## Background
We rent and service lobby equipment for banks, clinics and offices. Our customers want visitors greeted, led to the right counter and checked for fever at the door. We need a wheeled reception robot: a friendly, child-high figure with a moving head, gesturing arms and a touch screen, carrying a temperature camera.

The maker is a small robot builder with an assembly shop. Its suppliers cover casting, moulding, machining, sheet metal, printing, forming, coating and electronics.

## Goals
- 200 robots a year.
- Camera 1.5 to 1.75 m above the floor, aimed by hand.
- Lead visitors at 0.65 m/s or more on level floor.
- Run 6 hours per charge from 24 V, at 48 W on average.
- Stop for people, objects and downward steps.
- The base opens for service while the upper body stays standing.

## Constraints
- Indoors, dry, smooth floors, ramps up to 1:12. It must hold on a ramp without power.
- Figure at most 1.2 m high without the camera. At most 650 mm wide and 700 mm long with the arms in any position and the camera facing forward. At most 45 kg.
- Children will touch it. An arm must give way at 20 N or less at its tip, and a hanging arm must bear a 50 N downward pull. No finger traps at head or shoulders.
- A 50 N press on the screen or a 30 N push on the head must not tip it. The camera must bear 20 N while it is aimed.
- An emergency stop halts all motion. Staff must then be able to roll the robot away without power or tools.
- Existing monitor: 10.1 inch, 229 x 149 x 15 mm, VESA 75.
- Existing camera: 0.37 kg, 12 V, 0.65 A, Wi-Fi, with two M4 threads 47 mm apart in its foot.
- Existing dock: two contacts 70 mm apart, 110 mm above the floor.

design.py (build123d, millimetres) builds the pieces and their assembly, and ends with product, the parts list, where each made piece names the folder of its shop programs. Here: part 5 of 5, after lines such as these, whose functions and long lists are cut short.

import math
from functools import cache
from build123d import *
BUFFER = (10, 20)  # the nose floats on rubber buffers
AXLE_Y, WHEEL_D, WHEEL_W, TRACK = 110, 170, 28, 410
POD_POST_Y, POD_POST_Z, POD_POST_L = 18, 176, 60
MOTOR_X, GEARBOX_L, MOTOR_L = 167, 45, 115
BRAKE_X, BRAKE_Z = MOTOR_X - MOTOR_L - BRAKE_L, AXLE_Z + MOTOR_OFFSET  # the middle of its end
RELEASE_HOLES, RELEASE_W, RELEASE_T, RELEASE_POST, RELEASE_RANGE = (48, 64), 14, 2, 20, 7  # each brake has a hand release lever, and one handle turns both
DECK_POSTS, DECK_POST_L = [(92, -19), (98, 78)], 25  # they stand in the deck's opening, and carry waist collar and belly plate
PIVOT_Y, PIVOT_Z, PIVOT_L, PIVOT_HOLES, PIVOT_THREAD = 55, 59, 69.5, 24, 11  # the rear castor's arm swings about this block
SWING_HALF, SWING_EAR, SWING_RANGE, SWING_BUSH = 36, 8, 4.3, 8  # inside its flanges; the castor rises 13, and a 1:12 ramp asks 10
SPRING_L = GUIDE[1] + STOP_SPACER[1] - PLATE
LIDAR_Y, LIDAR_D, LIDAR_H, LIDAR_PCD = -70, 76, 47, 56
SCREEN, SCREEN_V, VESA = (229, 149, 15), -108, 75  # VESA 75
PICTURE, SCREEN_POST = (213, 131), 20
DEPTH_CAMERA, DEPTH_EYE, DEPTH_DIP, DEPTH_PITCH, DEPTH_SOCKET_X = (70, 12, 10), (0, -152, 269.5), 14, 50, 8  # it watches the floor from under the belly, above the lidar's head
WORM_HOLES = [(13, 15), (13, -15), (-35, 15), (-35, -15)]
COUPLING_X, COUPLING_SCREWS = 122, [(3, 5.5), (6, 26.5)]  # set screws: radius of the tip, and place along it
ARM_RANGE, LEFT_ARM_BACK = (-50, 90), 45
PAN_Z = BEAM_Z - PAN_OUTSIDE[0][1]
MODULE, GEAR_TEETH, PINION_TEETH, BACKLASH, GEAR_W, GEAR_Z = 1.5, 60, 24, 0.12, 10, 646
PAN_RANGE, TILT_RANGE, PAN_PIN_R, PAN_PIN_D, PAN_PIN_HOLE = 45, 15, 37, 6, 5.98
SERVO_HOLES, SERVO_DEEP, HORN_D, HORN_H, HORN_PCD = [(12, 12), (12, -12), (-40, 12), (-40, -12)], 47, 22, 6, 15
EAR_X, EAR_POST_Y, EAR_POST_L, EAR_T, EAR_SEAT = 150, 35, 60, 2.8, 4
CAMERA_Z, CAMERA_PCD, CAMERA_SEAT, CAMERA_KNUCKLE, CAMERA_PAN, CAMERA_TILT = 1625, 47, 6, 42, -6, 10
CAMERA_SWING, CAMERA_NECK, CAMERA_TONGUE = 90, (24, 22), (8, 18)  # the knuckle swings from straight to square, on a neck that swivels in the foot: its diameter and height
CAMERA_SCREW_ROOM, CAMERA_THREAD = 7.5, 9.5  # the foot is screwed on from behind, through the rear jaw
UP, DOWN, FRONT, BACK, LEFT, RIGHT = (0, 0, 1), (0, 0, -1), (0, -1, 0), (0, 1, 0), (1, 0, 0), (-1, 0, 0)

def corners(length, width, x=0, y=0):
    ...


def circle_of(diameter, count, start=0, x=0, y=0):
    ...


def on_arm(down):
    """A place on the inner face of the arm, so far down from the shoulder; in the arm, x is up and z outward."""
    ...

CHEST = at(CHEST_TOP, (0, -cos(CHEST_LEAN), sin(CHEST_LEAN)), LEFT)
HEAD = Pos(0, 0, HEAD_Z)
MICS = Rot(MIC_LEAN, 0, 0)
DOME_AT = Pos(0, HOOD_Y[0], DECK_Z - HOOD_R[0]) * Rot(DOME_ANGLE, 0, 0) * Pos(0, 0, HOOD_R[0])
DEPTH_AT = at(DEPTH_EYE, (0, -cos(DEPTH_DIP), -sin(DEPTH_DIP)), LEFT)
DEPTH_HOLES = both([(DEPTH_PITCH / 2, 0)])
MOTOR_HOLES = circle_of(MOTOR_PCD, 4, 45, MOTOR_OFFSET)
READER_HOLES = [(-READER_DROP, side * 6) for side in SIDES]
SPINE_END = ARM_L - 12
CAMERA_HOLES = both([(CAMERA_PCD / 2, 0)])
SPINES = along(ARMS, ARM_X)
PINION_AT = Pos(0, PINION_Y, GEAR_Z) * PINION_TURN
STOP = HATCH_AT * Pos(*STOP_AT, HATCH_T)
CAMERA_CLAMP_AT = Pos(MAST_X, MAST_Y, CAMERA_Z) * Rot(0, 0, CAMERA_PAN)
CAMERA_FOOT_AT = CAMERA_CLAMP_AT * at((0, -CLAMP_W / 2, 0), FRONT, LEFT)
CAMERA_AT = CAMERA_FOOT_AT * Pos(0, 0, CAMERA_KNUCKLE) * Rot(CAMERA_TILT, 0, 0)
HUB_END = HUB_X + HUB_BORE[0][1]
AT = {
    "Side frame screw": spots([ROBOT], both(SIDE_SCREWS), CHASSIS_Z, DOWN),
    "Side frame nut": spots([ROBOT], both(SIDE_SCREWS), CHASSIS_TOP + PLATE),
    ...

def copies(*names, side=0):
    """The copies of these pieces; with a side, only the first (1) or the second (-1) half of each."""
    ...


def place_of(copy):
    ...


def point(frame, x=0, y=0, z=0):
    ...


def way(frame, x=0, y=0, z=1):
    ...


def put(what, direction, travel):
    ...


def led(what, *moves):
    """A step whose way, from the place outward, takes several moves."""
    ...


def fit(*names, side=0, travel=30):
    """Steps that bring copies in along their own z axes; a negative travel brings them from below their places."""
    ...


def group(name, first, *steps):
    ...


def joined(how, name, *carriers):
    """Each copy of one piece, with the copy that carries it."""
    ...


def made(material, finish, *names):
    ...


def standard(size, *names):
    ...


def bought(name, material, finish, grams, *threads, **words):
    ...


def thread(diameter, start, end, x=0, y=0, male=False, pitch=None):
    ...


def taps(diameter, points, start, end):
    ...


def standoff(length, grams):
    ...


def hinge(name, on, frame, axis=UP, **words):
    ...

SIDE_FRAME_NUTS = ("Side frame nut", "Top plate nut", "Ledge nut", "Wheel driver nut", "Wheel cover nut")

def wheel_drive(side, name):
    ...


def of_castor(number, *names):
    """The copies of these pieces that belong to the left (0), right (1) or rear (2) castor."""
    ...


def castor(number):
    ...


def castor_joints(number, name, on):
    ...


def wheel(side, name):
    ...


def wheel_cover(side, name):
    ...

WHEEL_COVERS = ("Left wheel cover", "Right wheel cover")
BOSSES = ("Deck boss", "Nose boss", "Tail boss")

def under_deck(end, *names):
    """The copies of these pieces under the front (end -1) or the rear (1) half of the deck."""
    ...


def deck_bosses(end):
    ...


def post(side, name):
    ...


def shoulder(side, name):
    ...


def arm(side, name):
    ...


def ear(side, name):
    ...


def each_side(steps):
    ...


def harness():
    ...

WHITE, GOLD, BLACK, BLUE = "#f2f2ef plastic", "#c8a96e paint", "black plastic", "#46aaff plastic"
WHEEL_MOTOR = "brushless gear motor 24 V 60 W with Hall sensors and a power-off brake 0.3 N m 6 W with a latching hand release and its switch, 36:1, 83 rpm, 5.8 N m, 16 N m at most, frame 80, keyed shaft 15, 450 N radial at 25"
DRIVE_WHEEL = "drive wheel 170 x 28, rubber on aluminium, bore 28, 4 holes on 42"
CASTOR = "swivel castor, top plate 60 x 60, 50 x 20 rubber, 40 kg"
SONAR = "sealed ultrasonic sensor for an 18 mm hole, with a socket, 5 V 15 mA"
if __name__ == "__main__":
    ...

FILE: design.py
    LIGHT_SOCKET = "two-pole keyed panel socket for an 8 mm hole, with solder tails, 2 A"
    WORM_MOTOR = "worm gear motor 24 V 0.6 A, 10 rpm, 3.5 N m, gearbox 58 x 40, D shaft 8"
    SERVO = "bus servo 24 V, RS485, steel gears 280:1, 12 bit absolute encoder, 2.7 N m rated, 9 N m stalled, 30 rpm"
    PAN_BEARING = "thin section bearing 40 x 52 x 7, radial, 3.4 kN"
    TILT_BEARING = "flanged ball bearing F688-2Z, 8 x 16 x 5"
    MONITOR = "open-frame touch monitor 10.1 inch, 1280 x 800, 12 V 6 W, VESA 75"
    STOP_BUTTON = "emergency stop button, hole 22, latching mushroom 40, 2 NC 10 A"
    CAMERA = "fever-screening bullet camera, thermal 256 x 192 and 1080p, Wi-Fi, 12 V 0.65 A, on a foot with a locking swivel and knuckle"
    EYE = "USB camera module 2 MP, 16 x 16, 5 V 0.2 A"
    SHOULDER_PARTS = ("Shoulder motor shaft", "Slip coupling", "Coupling screw", "Encoder ring", "Shoulder bearing inner ring", "Shoulder shaft", "Circlip", "Arm hub", "Arm set screw",
                      "Arm hub screw", "Arm spine", "Arm shell", "Shoulder cap", "Upper arm boss", "Lower arm boss", "Arm shell screw")
    WHEEL_PARTS = ("Wheel motor shaft", "Wheel hub", "Hub washer", "Hub screw", "Wheel", "Tyre", "Wheel screw")

    product = {
        "name": "Reception robot with a temperature camera",
        "yearly": 200,
        "pieces": {
            **made("ABS", WHITE, "Nose shell", "Tail shell", *WHEEL_COVERS, "Torso front", "Torso back", "Chest shield", "Head front", "Head back"),
            **made("ABS", GOLD, "Deck", "Rear deck"),
            **made("ABS", BLACK, "Backplate", "Belly plate"),
            **made("acrylic", "clear", "Visor"),
            **made("resin", "#f2f2ef paint", "Sonar bezel", "Crest", "Rear crest"),
            **made("resin", BLACK, "Waist collar", "Face tray"),
            **made("resin", WHITE, "Ear base"),
            **made("resin", BLUE, "Wheel light ring", "Ear ring"),
            **made("PA12", "#f2f2ef paint", "Left collar", "Right collar", "Left heel", "Right heel"),
            **made("PA12", GOLD, "Deck bezel", "Shoulder cap", "Ear cap"),
            **made("PA12", WHITE, "Upper arm boss", "Lower arm boss", "Left seam strip", "Right seam strip", "Head seam strip", *BOSSES),
            **made("PA12", BLACK, "Depth camera holder", "Skid"),
            **made("mild steel S235", "zinc steel", "Chassis", "Left side frame", "Right side frame", "Top plate", "Lidar bracket", "Castor bridge", "Stop bar", "Motor angle", "Bearing angle"),
            **made("mild steel S235", "red paint", "Release handle"),
            **made("mild steel S235", "black paint", "Foot plate", "Post", "Post sleeve", "Shoulder beam", "Left rib", "Right rib"),
            **made("spring steel", "spring steel", "Castor spring"),
            **made("mild steel S235", "chrome", "Mast"),
            **made("aluminium 6061-T6", "anodised aluminium", "Camera clamp"),
            **made("stainless steel 303", "stainless steel", "Shoulder shaft"),
            **made("aluminium 5052-H32", "aluminium", "Battery tray", "Castor arm", "Electronics tray", "Neck yoke", "Head cradle"),
            **made("aluminium 5052-H32", "#f2f2ef paint", "Hatch"),
            **made("spring steel", "black paint", "Arm spine"),
            **made("aluminium 5052-H32", "black anodised aluminium", "Pack holder"),
            **made("aluminium 6061-T6", "aluminium", "Castor block", "Pivot block", "Skirt block", "Head rod", "Wheel hub", "Shoulder housing", "Arm hub", "Pan housing", "Neck spindle", "Pan gear"),
            **made("aluminium 6061-T6", "black anodised aluminium", "Stay", "Upper stay", "Mast clamp", "Upper clamp", "Mast collar"),
            **made("brass C360", "brass", "Pan pinion"),
            **made("FR4", "green", "Control board", "Ear board"),

            # Screws that have no lock nut carry a thread-locking patch
            **standard("ISO7380 M3x6", "Drop sensor screw", "Board screw", "Converter screw"),
            **standard("ISO7380 M3x8", "Lidar screw", "Servo screw", "Cradle screw", "Seam screw", "Face tray screw", "Depth camera screw"),
            **standard("ISO7380 M3x10", "Encoder reader screw", "Speaker screw"),
            **standard("ISO7380 M3x12", "Holder screw"),
            **standard("ISO7380 M4x8", "Wheel driver screw", "Back screw", "Shoulder motor screw", "Release screw"),
            "Bumper screw": {"bought": "ISO7380 M4x8", "finish": "blackened steel"},
            **standard("ISO7380 M4x6", "Arm hub screw"),
            **standard("ISO7380 M4x10", "Wheel cover screw", "Lidar bracket screw", "Chest screw", "Hatch screw"),
            **standard("ISO7380 M4x12", "Skirt screw", "Pan housing screw", "Screen screw", "Yoke screw", "Head rod screw", "Head back screw", "Pack holder screw"),
            **standard("ISO7380 M4x16", "Ledge screw", "Skirt block screw"),
            **standard("ISO7380 M4x20", "Skid screw"),
            **standard("ISO7380 M4x25", "Fan screw"),
            **standard("ISO7380 M5x8", "Battery tray screw"),
            **standard("ISO7380 M5x10", "Side frame screw", "Top plate screw"),
            **standard("ISO7380 M5x12", "Wheel motor screw", "Hub screw", "Wheel screw", "Bridge screw", "Bearing angle screw"),
            **standard("ISO7380 M5x14", "Motor angle screw"),
            **standard("ISO7380 M6x10", "Castor screw", "Electronics tray screw"),
            **standard("ROD M6x30", "Stay stud"),  # grade 8.8
            **standard("ISO4762 M3x12", "Pan gear screw"),
            **standard("ISO4762 M3x20", "Pinion screw"),
            **standard("ISO4762 M3x40", "Collar screw"),
            **standard("ISO4762 M4x8", "Shoulder housing screw"),
            **standard("ISO4762 M4x10", "Ear screw"),
            **standard("ISO4762 M4x20", "Camera screw"),
            **standard("ISO4762 M4x40", "Deck screw"),
            **standard("ISO4762 M5x30", "Pivot block screw"),
            **standard("ISO4762 M5x70", "Spring screw"),
            **standard("ISO4762 M6x14", "Foot screw"),
            **standard("ISO4762 M6x25", "Pinch screw"),
            **standard("ISO4762 M6x40", "Mast clamp screw"),
            **standard("ISO4026 M4x6", "Coupling screw"),
            **standard("ISO4026 M5x8", "Arm set screw"),
            **standard("TAPPING 2.9x13", "Arm shell screw", "Boss screw"),
            **standard("ISO4032 M4", "Contact nut"),
            **standard("ISO10511 M3", "Speaker nut", "Holder nut"),
            **standard("ISO10511 M4", "Fan nut"),
            **standard("ISO7040 M5", "Block nut"),
            **standard("ISO7040 M6", "Tilt pivot nut"),
            **standard("ISO7089 M4", "Deck washer"),
            **standard("ISO7089 M6", "Pinch washer"),
            **standard("CLINCH M3", "Converter nut"),
            **standard("CLINCH M4", "Wheel driver nut", "Wheel cover nut", "Ledge nut", "Deck nut", "Lidar bracket nut", "Rib nut", "Pan housing nut", "Ear nut"),
            **standard("CLINCH M5", "Side frame nut", "Top plate nut", "Bridge nut", "Battery tray nut", "Angle nut"),
            **standard("CLINCH M6", "Castor nut", "Foot nut", "Stay nut"),
            **standard("STANDOFF M3x8", "Board standoff"),
            **standard("INSERT M3x6", "Seam insert", "Face tray insert"),
            **standard("INSERT M4x6", "Chest insert"),
            **standard("MAGNET 6x3", "Ear base magnet", "Ear cap magnet"),
            **standard("BEARING 6802", "Shoulder bearing outer ring", "Shoulder bearing inner ring"),
            **standard("JACK 5.5x2.1", "Charging socket"),
            "Socket nut": bought("panel nut M8 x 1, 10 across flats", "brass", "nickel", 0.6, thread(8, 0, 2, pitch=1)),
            "Hub washer": bought("penny washer 5.3 x 25 x 1.5", "zinc steel", "zinc steel", 5.5),
            "Ledge washer": bought("large washer 4.3 x 12 x 1, ISO 7093", "zinc steel", "zinc steel", 0.8),
            "Ledge spacer": bought("round spacer 4.3 x 7 x 4, plain", "zinc steel", "zinc steel", 0.75),
            "Release standoff": standoff(RELEASE_POST, 6.7),
            "Release sleeve": bought("steel spacer M4 x 20, tapped through, hexagon 7", "zinc steel", "zinc steel", 4.9, thread(4, 0, RELEASE_POST)),
            "Deck standoff": standoff(DECK_POST_L, 8.4),
            "Screen standoff": standoff(SCREEN_POST, 6.7),
            "Wheel cover standoff": standoff(POD_POST_L, 20),
            "Ear standoff": standoff(EAR_POST_L, 20),
            "Spring guide": bought("round spacer 5.3 x 8 x 10, plain", "zinc steel", "zinc steel", 2.2),
            "Stop spacer": bought("round spacer 5.3 x 12 x 22, plain", "aluminium", "aluminium", 5.4),
            "Castor arm bush": bought("flanged plain bush 6 x 8 x 4, flange 12 x 1, dry running", "acetal (POM)", "grey plastic", 0.2),
            "Castor arm pivot": bought("shoulder screw 6 x 5, M5, 12.9", "alloy steel 12.9", "blackened steel", 5.2, thread(5, -2, -9.5, male=True)),
            "Bumper buffer": bought("rubber buffer 10 x 20, M4 stud and M4 nut, 45 Shore A", "rubber NR", "black rubber", 4,
                                    thread(4, 0, -10, male=True), thread(4, BUFFER[1], BUFFER[1] - 6.5)),
            "Inner tilt spacer": bought("spacer ring 8 x 10 x 2", "steel", "steel", 0.42),
            "Outer tilt spacer": bought("spacer ring 8 x 10 x 3", "steel", "steel", 0.64),
            "Pan stop pin": bought("hardened dowel pin 6 m6 x 20, steel, ISO 8734", "hardened steel, 60 HRC", "ground steel", 4.44),
            "Circlip": bought("shaft circlip DIN 471 15 x 1, groove 14.3 x 1.1", "spring steel", "blackened spring steel", 0.7, flexible=True),
            "Tilt pivot": bought("shoulder screw 8 x 10, M6, ISO 7379, 12.9", "alloy steel 12.9", "blackened steel", 11.1, thread(6, -2.6, -11, male=True)),
            "Star knob": bought("star knob 32, M6x25 stud, DIN 6336", "pa6, glass-filled, on a steel stud", BLACK, 17.2, thread(6, 0, -25, male=True)),
            "Knuckle knob": bought("star knob 25, M5x20 stud, hub 9.4 across", "pa6, glass-filled, on a steel stud", BLACK, 8.6, thread(5, 0, -20, male=True)),
            "Arm shell": bought("arm shell to drawing, pressed from 3 mm closed-cell EVA foam of 200 kg/m3, with a flexible lacquer", "foam", GOLD, 22),
            "Contact pad": bought("rubber washer 4 x 16 x 2", "rubber EPDM", "black rubber", 0.45),
            **dict.fromkeys(("Skirt washer", "Bumper washer"), bought("rubber washer 4 x 10 x 1", "rubber EPDM", "black rubber", 0.1)),
            "Wheel cover washer": bought("rubber washer 4 x 8 x 1", "rubber EPDM", "white rubber", 0.05),
            "Boss pad": bought("self-adhesive rubber washer 4 x 10 x 1", "rubber EPDM", "black rubber", 0.1),
            "Chest washer": bought("self-adhesive nylon washer 4.3 x 16 x 0.8", "pa66", BLACK, 0.17),
            "Grommet": bought("open grommet for a 14 mm hole in 3 mm sheet, bore 10", "rubber EPDM", "black rubber", 1.1),
            "Trunk grommet": bought("open grommet for a 56 mm hole in 8 mm plate, bore 52", "rubber EPDM", "black rubber", 6.5),
            "Slot edging": bought("rubber edge trim for 2 mm sheet, 290 long", "rubber EPDM", "black rubber", 4.5),
            "Mast bush": bought("ribbed cable bush for tube 16 x 1.2, bore 7", "LDPE", WHITE, 0.5),
            "Neck bush": bought("ribbed cable bush for a 25 mm bore, bore 22", "LDPE", BLACK, 1.4),
            "Pack strap": bought("cable tie 4.8 x 250, nylon, 220 N", "pa66", "#0c5a52 plastic", 1.75, flexible=True),
            "Battery strap": bought("hook-and-loop cinch strap 25 x 450", "nylon webbing", "black", 12, flexible=True),

            "Wheel motor": bought(WHEEL_MOTOR, "aluminium and steel", "black paint", 2350, *taps(5, MOTOR_HOLES, 0, -12)),
            "Wheel motor shaft": bought(WHEEL_MOTOR, "steel", "steel", 100, thread(5, HUB_END - 1 - MOTOR_X, HUB_END - 13 - MOTOR_X)),
            "Brake lever": bought(WHEEL_MOTOR, "steel", "zinc steel", 28),
            "Wheel driver": bought("brushless motor driver 24 V 10 A, Hall inputs, electric brake", "aluminium", "black anodised aluminium", 130),
            "Wheel": bought(DRIVE_WHEEL, "aluminium", "aluminium", 265),
            "Tyre": bought(DRIVE_WHEEL, "rubber", "black rubber", 200),
            "Castor plate": bought(CASTOR, "zinc steel", "zinc steel", 86),
            "Castor fork": bought(CASTOR, "zinc steel", "zinc steel", 93),
            "Castor wheel": bought(CASTOR, "rubber", "grey", 33),
            "Shoulder motor": bought(WORM_MOTOR, "zinc alloy", "zinc alloy", 390, *taps(4, WORM_HOLES, 0, -6)),
            "Shoulder motor shaft": bought(WORM_MOTOR, "steel", "steel", 18.7),
            "Slip coupling": bought("friction slip coupling 30 x 32 with an Oldham disc for 1 mm and 1 degree of misalignment, D bores 8 and 12, slips at 4 N m", "aluminium and steel", "aluminium", 65,
                                    *({**thread(4, z, z), "from": [12, 0, z], "to": [tip, 0, z]} for tip, z in COUPLING_SCREWS)),
            "Encoder ring": bought("magnet ring for an absolute encoder, 15 x 28 x 6", "ferrite on steel", "black ferrite", 14),
            "Encoder reader": bought("absolute magnetic ring reader, 12 bit, PWM, 5 V 20 mA", "aluminium", BLACK, 9, *taps(3, READER_HOLES, 0, -7)),
            "Servo": bought(SERVO, "aluminium", "black anodised aluminium", 203, *taps(3, SERVO_HOLES, 0, -7)),
            "Servo horn": bought(SERVO, "steel", "steel", 12, *taps(3, circle_of(HORN_PCD, 4, 45), HORN_H, 0.2)),
            "Pan bearing outer ring": bought(PAN_BEARING, "bearing steel", "ground steel", 18.6),
            "Pan bearing inner ring": bought(PAN_BEARING, "bearing steel", "ground steel", 13.3),
            "Tilt bearing outer ring": bought(TILT_BEARING, "bearing steel", "ground steel", 3),
            "Tilt bearing inner ring": bought(TILT_BEARING, "bearing steel", "ground steel", 1.3),

            "Battery": bought("lithium battery pack 24 V 15 Ah, 30 A, in a sealed case with an XT60 socket, protection board and thermistor", "cells in an ABS case", BLACK, 2500),
            "Five volt converter": bought("step-down converter 24 V to 5 V 3 A, potted", "aluminium", "aluminium", 110),
            "Twelve volt converter": bought("step-down converter 24 V to 12 V 5 A, potted", "aluminium", "aluminium", 130),
            "Computer": bought("3.5 inch Android computer, quad core, Wi-Fi, two screens, audio amplifier, 12 V 10 W", "FR4 and aluminium", "green", 190),
            "Chest screen": bought(MONITOR, "steel", BLACK, 520, *taps(4, corners(VESA, VESA), 0, 9)),
            "Chest screen glass": bought(MONITOR, "glass", "white", 70),
            "Face display": bought("LCD panel 9 inch with LED backlight, 1024 x 600, 5 V 2.5 W", "glass and steel", "white", 250),
            "Chest camera": bought(EYE, "ABS", BLACK, 4),
            "Face camera": bought(EYE, "ABS", BLACK, 4),
            "Microphone array": bought("USB array of four microphones, 44 across, with foam gasket, 5 V 0.1 A", "FR4", "green", 9),

            "Microphone": bought("electret microphone 6 x 5 with leads, flanged, -42 dB", "aluminium", "grey", 0.55),
            "Speaker": bought("loudspeaker in a 52 mm square frame, 4 ohm 5 W", "zinc steel", "zinc steel", 106),
            "Lidar": bought("360 degree lidar, 12 m, sealed, USB, 5 V 0.5 A", "PC", BLACK, 190, *taps(3, circle_of(LIDAR_PCD, 3, -90), 0, 7)),
            "Depth camera": bought("infrared stereo depth camera, 65 x 40 degrees, 0.2 to 4 m, 30 Hz, USB-C, 5 V 0.3 A", "aluminium", "black anodised aluminium", 20,
                                   *taps(3, DEPTH_HOLES, -DEPTH_CAMERA[2], 6 - DEPTH_CAMERA[2])),
            "Belly sonar": bought("ultrasonic range module, two 16 mm transducers, 5 V 15 mA", "aluminium and FR4", "black", 9),
            "Deck sonar": bought(SONAR, "ABS", GOLD, 10),
            "Tail sonar": bought(SONAR, "ABS", WHITE, 10),
            "Visitor detector": bought("passive infrared dome detector 46 mm, 5 V 1 mA", "ABS", "#d9c48f plastic", 16),
            "Drop sensor": bought("infrared time-of-flight drop sensor, 20 to 300 mm, 25 degree cone, 100 Hz, with a socket, 5 V 20 mA", "ABS", BLACK, 5),
            "Dock receiver": bought("infrared receiver 38 kHz in a 12 mm holder, with a socket, 5 V 1 mA", "PC", BLACK, 2),
            "Safety edge": bought("pressure-sensitive foam switch strip 10 x 12 x 80, one of a linked pair with an 8k2 end resistor, switches in 1 mm, self-adhesive", "foam", "black", 5),
            "Charging contact": bought("charging contact stud 30 mm, M4 x 12, 10 A", "brass", "nickel", 12.5, thread(4, 0, -12, male=True)),
            "Wheel lights": bought("LED ring 163 x 151, 24 blue LEDs, self-adhesive, 24 V 1.5 W", "FR4", "blue", 10),
            "Wheel light socket": bought(LIGHT_SOCKET, "pa66", WHITE, 0.8),
            "Ear socket": bought(LIGHT_SOCKET, "pa66", WHITE, 0.8),
            "Stop button": bought(STOP_BUTTON, "pa6", BLACK, 14, thread(22, -13, -0.5, male=True, pitch=1.5)),
            "Stop button head": bought(STOP_BUTTON, "pa6", "red plastic", 14),
            "Stop button nut": bought(STOP_BUTTON, "pa6", "grey plastic", 4, thread(22, 0, 6, pitch=1.5)),
            "Stop button contacts": bought(STOP_BUTTON, "pa6", "grey plastic", 28),
            "Main switch": bought("round rocker switch, hole 23, on-off, 10 A at 24 V DC", "pa6", BLACK, 8.5),
            "Fan": bought("fan 60 x 60 x 15, 12 V 1.6 W, 28 m3/h", "pbt, glass-filled", BLACK, 41),
            "Camera foot": bought(CAMERA, "ABS", WHITE, 52, *taps(4, CAMERA_HOLES, 0, CAMERA_THREAD)),
            "Camera neck": bought(CAMERA, "ABS", WHITE, 18, {**thread(5, 0, 0), "from": [-CAMERA_TONGUE[0] / 2, 0, CAMERA_KNUCKLE], "to": [-CAMERA_NECK[0] / 2, 0, CAMERA_KNUCKLE]}),
            "Camera body": bought(CAMERA, "aluminium", "#f2f2ef paint", 280),
            "Camera face": bought(CAMERA, "glass", "black", 20),
            "Camera pack": bought("lithium battery pack 12 V 6.6 Ah with protection board, thermistor, switch and plug", "cells in a PVC sleeve", "#0c5a52 plastic", 395),
        },
        "bodies": {
            "frame": ["Chassis-1"],
            "left wheel": copies(*WHEEL_PARTS, side=1),
            "right wheel": copies(*WHEEL_PARTS, side=-1),
            "castor arm": [*copies("Castor arm", "Castor arm bush"), *of_castor(2, "Castor plate", "Castor screw", "Castor nut")],
            "brake release": copies("Brake lever", "Release handle", "Release standoff", "Release sleeve", "Release screw"),
            **{f"{name} {body}": of_castor(k, piece) for k, name in enumerate(("left", "right", "rear")) for body, piece in (("swivel", "Castor fork"), ("castor", "Castor wheel"))},
            "left arm": copies(*SHOULDER_PARTS, side=1),
            "right arm": copies(*SHOULDER_PARTS, side=-1),
            "pan pinion": ["Servo horn-1", *copies("Pan pinion", "Pinion screw")],
            "head pan": ["Servo-2", *copies("Servo screw", side=-1), *copies("Neck spindle", "Pan bearing inner ring", "Pan gear", "Pan stop pin", "Pan gear screw", "Neck yoke",
                                                                             "Neck bush", "Yoke screw", "Tilt bearing inner ring", "Inner tilt spacer", "Outer tilt spacer", "Tilt pivot", "Tilt pivot nut")],
            "head tilt": ["Servo horn-2", *copies("Head cradle", "Cradle screw", "Tilt bearing outer ring", "Head rod", "Head rod screw", "Face tray",
                                                  "Face tray screw", "Face display", "Face camera", "Visor", "Head front", "Microphone array", "Head back", "Head back screw", "Crest",
                                                  "Rear crest", "Head seam strip", "Face tray insert", "Ear socket",
                                                  "Ear standoff", "Ear nut", "Ear base", "Ear screw", "Ear board", "Ear ring", "Ear base magnet", "Ear cap magnet", "Ear cap")],
            "camera pan": ["Star knob-2", "Pinch washer-3", *copies("Camera clamp", "Camera screw", "Camera foot")],
            "camera swivel": copies("Camera neck", "Knuckle knob"),
            "camera tilt": copies("Camera body", "Camera face"),
            "stop button": ["Stop button head-1"],
        },
        "joins": [
            # TIG welds
            *joined("weld", "Post sleeve", "Post"), *joined("weld", "Post", "Foot plate"), *joined("weld", "Post", "Shoulder beam"), *joined("weld", "Post", "Left rib", "Right rib"),
            # Self-clinching nuts and standoffs, pressed in after coating
            *(join for name in SIDE_FRAME_NUTS for join in joined("press", name, "Left side frame", "Right side frame")),
            *(join for names in [
                ("Battery tray nut", "Chassis"), ("Foot nut", "Top plate"), ("Deck nut", "Top plate"), ("Lidar bracket nut", "Top plate"), ("Angle nut", "Shoulder beam"),
                ("Pan housing nut", "Shoulder beam"), ("Stay nut", "Shoulder beam"), ("Rib nut", "Left rib", "Right rib"), ("Board standoff", "Electronics tray"), ("Converter nut", "Electronics tray"),
                ("Ear nut", "Head cradle"), ("Bridge nut", "Castor bridge"), ("Castor nut", "Castor bridge", "Castor bridge", "Castor arm")] for join in joined("press", *names)),
            *joined("press", "Chest insert", "Backplate"), *joined("press", "Seam insert", "Left seam strip", "Right seam strip"),  # knurled, and set with heat
            # Only the inner rings are pressed, each by its own face
            *joined("press", "Shoulder bearing inner ring", "Shoulder shaft"), *joined("press", "Pan bearing inner ring", "Neck spindle"),
            *joined("press", "Castor arm bush", "Castor arm"),
            *joined("press", "Mast bush", "Mast"), *joined("press", "Neck bush", "Neck spindle"), *joined("press", "Pan stop pin", "Pan gear"),
            *joined("clamp", "Mast clamp", "Mast"), *joined("clamp", "Upper clamp", "Mast"),
            *joined("snap", "Circlip", "Shoulder shaft"), *joined("snap", "Main switch", "Hatch"),
            *joined("snap", "Grommet", "Left side frame", "Right side frame"), *joined("snap", "Trunk grommet", "Top plate"), *joined("snap", "Slot edging", "Electronics tray"),
            *joined("tie", "Battery strap", "Battery"), *joined("tie", "Battery strap", "Battery tray"),  # drawn tight and closed by hook and loop
            *joined("tie", "Pack strap", "Camera pack"), *joined("tie", "Pack strap", "Pack holder"),  # closed by their ratchets
            *joined("magnet", "Ear cap magnet", "Ear base magnet"),
            *([boss, deck, "glue"] for end, deck in ((-1, "Deck-1"), (1, "Rear deck-1")) for boss in under_deck(end, *BOSSES)), *joined("glue", "Boss pad", *BOSSES),
            # Safety edge, wheel lights, face display and microphone array are held by adhesive tape, the encoder rings, the mast's collar and the bearings' outer rings by retaining compound
            *(join for pair in [
                ("Safety edge", "Nose shell"), ("Dock receiver", "Tail shell"), ("Tail sonar", "Tail shell"), ("Wheel lights", *WHEEL_COVERS), ("Wheel light ring", *WHEEL_COVERS),
                ("Wheel light socket", *WHEEL_COVERS), ("Left seam strip", "Torso front"), ("Right seam strip", "Torso front"), ("Tilt bearing outer ring", "Head cradle"),
                ("Shoulder bearing outer ring", "Shoulder housing"), ("Pan bearing outer ring", "Pan housing"),
                ("Face tray insert", "Face tray"), ("Head seam strip", "Head front"), ("Rear crest", "Head back"), ("Ear socket", "Ear base"),
                ("Deck bezel", "Deck"), ("Visitor detector", "Deck bezel"), ("Deck sonar", "Deck"), ("Sonar bezel", "Torso front"), ("Belly sonar", "Sonar bezel"),
                ("Microphone", "Torso front"), ("Chest shield", "Backplate"), ("Chest washer", "Backplate"), ("Chest camera", "Chest shield"), ("Shoulder cap", "Arm spine"),
                ("Left heel", "Torso back"), ("Right heel", "Torso back"), ("Mast collar", "Mast"),
                ("Upper arm boss", "Arm shell"), ("Lower arm boss", "Arm shell"), ("Encoder ring", "Shoulder shaft"), ("Face display", "Face tray"), ("Face camera", "Face tray"),
                ("Visor", "Face tray"), ("Head front", "Face tray"), ("Microphone array", "Head front"), ("Crest", "Head front"),
                ("Ear board", "Ear base"), ("Ear ring", "Ear base"), ("Ear base magnet", "Ear base"), ("Ear cap magnet", "Ear cap")] for join in joined("glue", *pair)),
        ],
        "joints": [
            # The nose, as the bumper, also gives way on its rubber buffers, which are drawn at rest
            hinge("left wheel", "frame", AT["Wheel"][0]),
            hinge("right wheel", "frame", AT["Wheel"][1], DOWN),
            hinge("brake release", "frame", Pos(0, AXLE_Y, BRAKE_Z), RIGHT, range=[0, RELEASE_RANGE], holds_by=["Wheel motor-1", "Brake lever-1"]),
            hinge("castor arm", "frame", Pos(0, PIVOT_Y, PIVOT_Z), LEFT, range=[0, SWING_RANGE]),
            *castor_joints(0, "left", "frame"), *castor_joints(1, "right", "frame"), *castor_joints(2, "rear", "castor arm"),
            hinge("left arm", "frame", AT["Shoulder housing"][0], DOWN, range=[limit + LEFT_ARM_BACK for limit in ARM_RANGE]),
            hinge("right arm", "frame", AT["Shoulder housing"][1], range=list(ARM_RANGE)),
            hinge("head pan", "frame", Pos(0, 0, PAN_Z), range=[-PAN_RANGE, PAN_RANGE]),
            hinge("pan pinion", "frame", PINION_AT),
            hinge("head tilt", "head pan", HEAD, LEFT, range=[-TILT_RANGE, TILT_RANGE]),
            hinge("camera pan", "frame", CAMERA_CLAMP_AT, holds_by=["Camera clamp-1", "Mast-1"]),
            hinge("camera swivel", "camera pan", CAMERA_FOOT_AT * Pos(0, 0, CAMERA_NECK[1]), holds_by=["Camera foot-1", "Camera neck-1"]),
            hinge("camera tilt", "camera swivel", CAMERA_AT, LEFT, range=[-CAMERA_TILT, CAMERA_SWING - CAMERA_TILT], holds_by=["Camera neck-1", "Camera body-1"]),
            {**hinge("stop button", "frame", STOP, DOWN, range=[0, 5], holds_by=["Stop button-1", "Stop button head-1"]), "type": "slide"},
        ],
        "stops": [*({"joint": "camera tilt", "at": end - CAMERA_TILT, "between": ["Camera body-1", "Camera neck-1"]} for end in (0, CAMERA_SWING)),
                  {"joint": "castor arm", "at": 0, "between": ["Castor arm-1", "Castor block-1"]},
                  {"joint": "castor arm", "at": SWING_RANGE, "between": ["Castor arm-1", "Stop spacer-1"]}],
        "springs": [{"copy": spring, "from": ["frame", point(place, z=SPRING_L)], "to": ["castor arm", point(place)]} for spring, place in zip(copies("Castor spring"), AT["Castor spring"])],
        "couples": [{"follows": "pan pinion", "drive": "head pan", "ratio": -GEAR_TEETH / PINION_TEETH, "between": ["Pan pinion-1", "Pan gear-1"]}],  # greased
        "rolls": {"along": list(FRONT), "wheels": [["left wheel", "Tyre-1"], ["right wheel", "Tyre-2"],
                                                   ["left castor", "Castor wheel-1"], ["right castor", "Castor wheel-2"], ["rear castor", "Castor wheel-3"]]},
        "drives": [
            # The handle behind the waist lifts both brakes without power, so that the robot can be pushed; their switches then bar driving.
            # The controller ramps at 1 m/s2; the tyres give 1.25 at a friction of 0.4. It backs at 0.1 m/s, onto its dock by the tail's receivers and sonars.
            # The depth camera sees the floor, its edges and what lies on it, over the robot's whole width, from 240 before the bumper.
            #   Up to 0.74 m/s only while a report under 0.1 s old shows level, empty floor to 800 before the bumper; with 0.2 s of delay it stops in 425.
            #   Else 0.3 m/s at most, from which it stops in 55 on the drop sensors alone; these see the floor 160 before the front castors.
            # It halts 250 short of what it has seen. Nearer, it creeps at 0.05 m/s, and stops in 2.3, within the bumper's last 2.5.
            # An arm's peak is where its coupling slips; the coupling's halves and its disc are one piece here
            {"joint": "left wheel", "by": ["Wheel motor-1", "Wheel motor shaft-1"], "rated": 5.8, "peak": 11, "speed": 500, "brake": True},
            {"joint": "right wheel", "by": ["Wheel motor-2", "Wheel motor shaft-2"], "rated": 5.8, "peak": 11, "speed": 500, "brake": True},
            {"joint": "left arm", "by": ["Shoulder motor-1", "Shoulder motor shaft-1"], "rated": 3.5, "peak": 4, "speed": 48},
            {"joint": "right arm", "by": ["Shoulder motor-2", "Shoulder motor shaft-2"], "rated": 3.5, "peak": 4, "speed": 48},
            {"joint": "head pan", "by": ["Servo-1", "Servo horn-1"], "rated": 6, "peak": 20, "speed": 60},
            {"joint": "head tilt", "by": ["Servo-2", "Servo horn-2"], "rated": 2.7, "peak": 9, "speed": 40},
        ],
        "tools": [{"on": shell, "at": point(spine * on_arm(SPINE_END)), "payload_kg": 0} for shell, spine in zip(copies("Arm shell"), SPINES)],  # the arms only gesture
        # Rails
        #   24 V 15 Ah battery, 30 A, by an XT60 and 4 mm2; the load peaks at 22 A, and 6 hours take 80 % of its charge. There are no mains on board.
        #   24 V electronics, 7.5 A fuse > main switch. It feeds both converters in 1.5 mm2, and through a 1.5 A PTC fuse the lights,
        #     the stop circuit with its coils and brakes, and the controller's own 5 V 1 A.
        #     The dock's contacts charge with 5 A, which fills the battery in 4 hours while the robot is on, and the socket with 2 A.
        #     Each has a diode, so it is dead when idle, and a sense line, which ends the docking and bars driving off.
        #   24 V drives, 20.2 A peak: 25 A fuse > two 30 A relays in series. Before the second closes, a small third one charges the drivers' capacitors
        #     for 0.3 s, through 22 ohm and a 0.2 A PTC fuse, and opens again.
        #     The stop button's first contact feeds the first coil, its second the other two and the brakes, so it stops and holds without the controller.
        #     The first relay holds itself, and closes again only on a new pulse. Sense lines behind both relays and both contacts show a welded one.
        #     A watchdog lets all relays and the brakes fall 20 ms after the controller's last beat, and at once when its 5 V fail.
        #   12 V 5 A converter: computer (10 W), chest screen (6 W), and the fan (1.6 W) by the computer's header.
        #   5 V 3 A converter: face display (0.5 A) and lidar (0.5 A).
        #   12 V 6.6 Ah pack on the mast: temperature camera (0.65 A), which reports by Wi-Fi.
        # Drives
        #   Wheel motors, 3.8 A rated and 7.2 A peak: 10 A drivers with electric brakes; phases and Hall sensors in a 7 mm cable; supply in 1.5 mm2 from
        #     XT30 plugs (15 A); speed, way, brake and tacho in a 4 mm cable. Holding brakes, 0.25 A each: one transistor, 3 mm cables.
        #     The switch of each hand release lies in series with its coil, and a sense line shows them open.
        #   Shoulder motors, 0.6 A rated, limited to 1.4 A: a DRV8871 each, 0.5 mm2; the worms lock themselves. Ring encoders: PWM inputs, 3 mm cables.
        #   Pan and tilt servos, 1.5 A peak each: supply, behind a 3 A PTC fuse, and RS485 in 4 mm cables; their encoders are inside.
        # Inputs and outputs
        #   Control board, with a keyed plug for each lead: 6 drop sensors, 3 dock receivers, 7 sonars, visitor detector; safety edge, whose end resistor shows
        #     a broken lead; 4 light rings on one transistor; a serial line to the computer, whose lines for the 2 speakers and the fan it hands on to the hatch.
        #   Computer: lidar, depth camera, face and chest cameras and the microphone array by USB; both screens; belly microphone.
        # Cable ties take the leads' pull at the posts, the tray and the yoke; they and the plugs on the leads are not drawn
        "cables": harness(),
        "order": [
            {"put": ["Chassis-1"]}, *fit("Battery tray nut"),
            put("Castor block-1", UP, 30),
            group("castor arm", "Castor arm-1", put(of_castor(2, "Castor nut"), UP, 20), *fit("Castor arm bush", travel=15), put("Pivot block-1", DOWN, 30), *fit("Castor arm pivot")),
            put("@castor arm", UP, 40), *fit("Pivot block screw", "Spring guide", travel=40), *fit("Stop spacer"), *fit("Castor spring", travel=40), put("Stop bar-1", UP, 30),
            *fit("Spring screw", travel=70), *fit("Block nut"),
            *each_side(wheel_drive), *fit("Side frame screw"),
            group("castor bridge", "Castor bridge-1", put(of_castor(0, "Castor nut") + of_castor(1, "Castor nut") + copies("Bridge nut"), UP, 20)),
            put("@castor bridge", UP, 60), *fit("Bridge screw"), *castor(0), *castor(1), *castor(2),
            *fit("Drop sensor"), *fit("Drop sensor screw"), *fit("Skirt block", travel=-20), *fit("Skid", travel=-20), *fit("Skirt block screw", "Skid screw"),
            group("top", "Top plate-1", *fit("Foot nut", "Deck nut", "Lidar bracket nut")), put("@top", UP, 30), *fit("Top plate screw"),
            *fit("Ledge spacer"), *fit("Ledge washer"), *fit("Ledge screw"),
            group("release", "Release handle-1", *fit("Release standoff"), *fit("Release sleeve")), put("@release", UP, 100), *fit("Release screw"),
            *each_side(wheel),
            group("depth camera", "Depth camera holder-1", put("Depth camera-1", way(DEPTH_AT), 20), *fit("Depth camera screw")),
            group("belly plate", "Belly plate-1", put("@depth camera", UP, 30), *fit("Holder screw"), *fit("Holder nut")),
            *fit("Deck standoff"), put("Waist collar-1", UP, 50), put("@belly plate", UP, 30), *fit("Deck washer"), *fit("Deck screw", travel=50),

            *each_side(post),
            group("frame", "Foot plate-1", put(["@left post", "@right post"], UP, 30), put("Shoulder beam-1", UP, 40), put("Left rib-1", LEFT, 30), put("Right rib-1", RIGHT, 30),
                  *fit("Angle nut", "Pan housing nut", "Rib nut", "Stay nut", travel=40), *fit("Servo", "Servo horn", side=1, travel=-30), *fit("Servo screw", side=1)),
            put("@frame", UP, 80), *fit("Foot screw", travel=150), put("Trunk grommet-1", UP, 30),
            *each_side(shoulder), *fit("Motor angle screw", "Bearing angle screw", travel=20),
            group("spindle", "Neck spindle-1", put(copies("Pan bearing outer ring", "Pan bearing inner ring", side=-1), DOWN, 60)),
            group("neck bearing", "Pan housing-1", put("@spindle", UP, 70), put(copies("Pan bearing outer ring", "Pan bearing inner ring", side=1), DOWN, 30)),
            put("@neck bearing", UP, 40), *fit("Pan housing screw", travel=45),
            group("pan gear", "Pan gear-1", put("Pan stop pin-1", UP, 20)), put("@pan gear", DOWN, 40), *fit("Pan gear screw"), put("Pan pinion-1", DOWN, 30), *fit("Pinion screw"),
            *fit("Stay stud", travel=150), *fit("Stay", "Upper stay", travel=150),
            group("electronics", "Electronics tray-1", *fit("Board standoff", travel=-20), *fit("Converter nut"), put("Slot edging-1", BACK, 20),
                  put(copies("Control board", "Computer"), BACK, 20), *fit("Board screw"), put(copies("Five volt converter", "Twelve volt converter"), FRONT, 20), *fit("Converter screw")),
            put("@electronics", BACK, 200), *fit("Electronics tray screw"),

            put("Neck yoke-1", UP, 20), *fit("Yoke screw"), put("Neck bush-1", UP, 20), *fit("Servo", "Servo horn", side=-1, travel=-12), *fit("Servo screw", side=-1),
            group("cradle", "Head cradle-1", *fit("Ear nut"), *fit("Head rod", travel=-20), *fit("Head rod screw")), put("@cradle", UP, 130), *fit("Cradle screw"),
            group("tilt pivot", "Tilt pivot-1", put("Outer tilt spacer-1", LEFT, 25), put(copies("Tilt bearing outer ring", "Tilt bearing inner ring"), LEFT, 25), put("Inner tilt spacer-1", LEFT, 25)),
            put("@tilt pivot", RIGHT, 30), put("Tilt pivot nut-1", LEFT, 15), *fit("Ear standoff"),
            group("face", "Face tray-1", put(copies("Face display", "Face camera", "Face tray insert"), BACK, 30), put("Visor-1", FRONT, 50), put("Head front-1", FRONT, 140),
                  put("Microphone array-1", way(MICS, z=-1), 20), put("Head seam strip-1", BACK, 20), put("Crest-1", UP, 30)),
            put("@face", FRONT, 170), *fit("Face tray screw", travel=15),

            group("belly", "Torso front-1", put("Sonar bezel-1", FRONT, 30), *fit("Belly sonar", travel=-25), put("Microphone-1", BACK, 20),
                  put("Left seam strip-1", RIGHT, 30), put("Right seam strip-1", LEFT, 30), *fit("Seam insert", travel=15)),
            put("@belly", FRONT, 220),
            group("screen", copies("Chest screen", "Chest screen glass"), *fit("Screen standoff")),
            group("shield", "Chest shield-1", put("Chest camera-1", way(CHEST, z=-1), 40)),
            group("chest", "Backplate-1", *fit("Chest insert"), *fit("Chest washer"), put("@screen", way(CHEST), 20), *fit("Screen screw"), put("@shield", way(CHEST), 50)),
            put("@chest", way(CHEST), 120), *fit("Chest screw", travel=340),
            group("back", "Torso back-1", put("Left heel-1", LEFT, 30), put("Right heel-1", RIGHT, 30)), put("@back", BACK, 220), *fit("Back screw", "Seam screw"), *each_side(arm),
            group("head back", "Head back-1", put("Rear crest-1", UP, 30)), put("@head back", (0, 0.5, 0.866), 330), *fit("Head back screw"), *each_side(ear),
            group("hatch", "Hatch-1", put(copies("Stop button", "Stop button head", "Main switch", "Charging socket"), BACK, 40), put(copies("Stop button nut", "Socket nut"), FRONT, 30),
                  put(copies("Stop button contacts", "Fan", "Speaker"), FRONT, 30), *fit("Fan screw", "Speaker screw"), *fit("Fan nut", "Speaker nut", travel=40)),
            put("@hatch", BACK, 60), *fit("Hatch screw"),

            put(copies("Mast clamp", "Upper clamp"), BACK, 30), *fit("Mast clamp screw", travel=50), put("Mast-1", UP, 440), *fit("Mast bush"), put("Mast collar-1", UP, 60),
            put(["Pinch washer-1", "Pinch washer-2"], BACK, 30), put(["Pinch screw-1", "Pinch screw-2", "Star knob-1"], BACK, 30),
            put("Pack holder-1", LEFT, 70), *fit("Pack holder screw", travel=15), put("Camera pack-1", LEFT, 50), *({"put": [strap], "in_place": "tied"} for strap in copies("Pack strap")),
            group("camera", "Camera clamp-1", put(copies("Camera foot", "Camera neck", "Camera body", "Camera face"), way(CAMERA_FOOT_AT), 20), *fit("Knuckle knob", travel=30), *fit("Camera screw", travel=40)),
            put("@camera", UP, 60), *(put(copy, way(place_of(copy)), 30) for copy in ("Pinch washer-3", "Star knob-2")),
            group("lidar", "Lidar bracket-1", put("Lidar-1", UP, 30), *fit("Lidar screw")), led(["@lidar"], (0, 0, -60), (0, 12, 0), (0, 0, -200)), *fit("Lidar bracket screw", travel=200),
            group("battery", "Battery tray-1", put("Battery-1", UP, 30), {"put": ["Battery strap-1"], "in_place": "tied"}), put("@battery", DOWN, 100), *fit("Battery tray screw"),

            # The base is closed last, and opens with the robot standing whole: wheel covers and their standoffs, the screws of the lower edge, and each end slides off
            group("deck", "Deck-1", put("Deck bezel-1", way(DOME_AT), 20), put("Visitor detector-1", way(DOME_AT), 30), *fit("Deck sonar"), *deck_bosses(-1)),
            group("nose", "Nose shell-1", put(copies("Safety edge"), BACK, 30), put("@deck", UP, 80), *fit("Boss screw", side=1)),
            *fit("Bumper buffer", travel=40), put("@nose", FRONT, 420),
            group("rear deck", "Rear deck-1", *deck_bosses(1)),
            group("tail", "Tail shell-1", *fit("Contact pad", "Dock receiver", "Tail sonar"), *fit("Charging contact"), *fit("Contact nut"),
                  put("@rear deck", UP, 80), *fit("Boss screw", side=-1)),
            put("@tail", BACK, 200), *fit("Skirt washer"), *fit("Skirt screw"),
            *fit("Bumper washer"), *fit("Bumper screw"), *each_side(wheel_cover),
        ],
        "show": [
            {"move": {"roll": 400, "left arm": LEFT_ARM_BACK}, "seconds": 1.5},
            {"light": True, "move": {"head pan": 35, "head tilt": -12, "right arm": 85}, "seconds": 1.5},
            {"move": {"head pan": -35, "left arm": 125, "right arm": 0}, "seconds": 1.5},
            {"move": {"head pan": 0, "head tilt": 12, "left arm": LEFT_ARM_BACK}, "seconds": 1},
            {"move": {"roll": 0, "head tilt": 0, "left arm": 0}, "seconds": 1.5},
        ],
        "spec": {"grams": 33000, "volts": 24, "watts": 48, "run_hours": 6},
    }
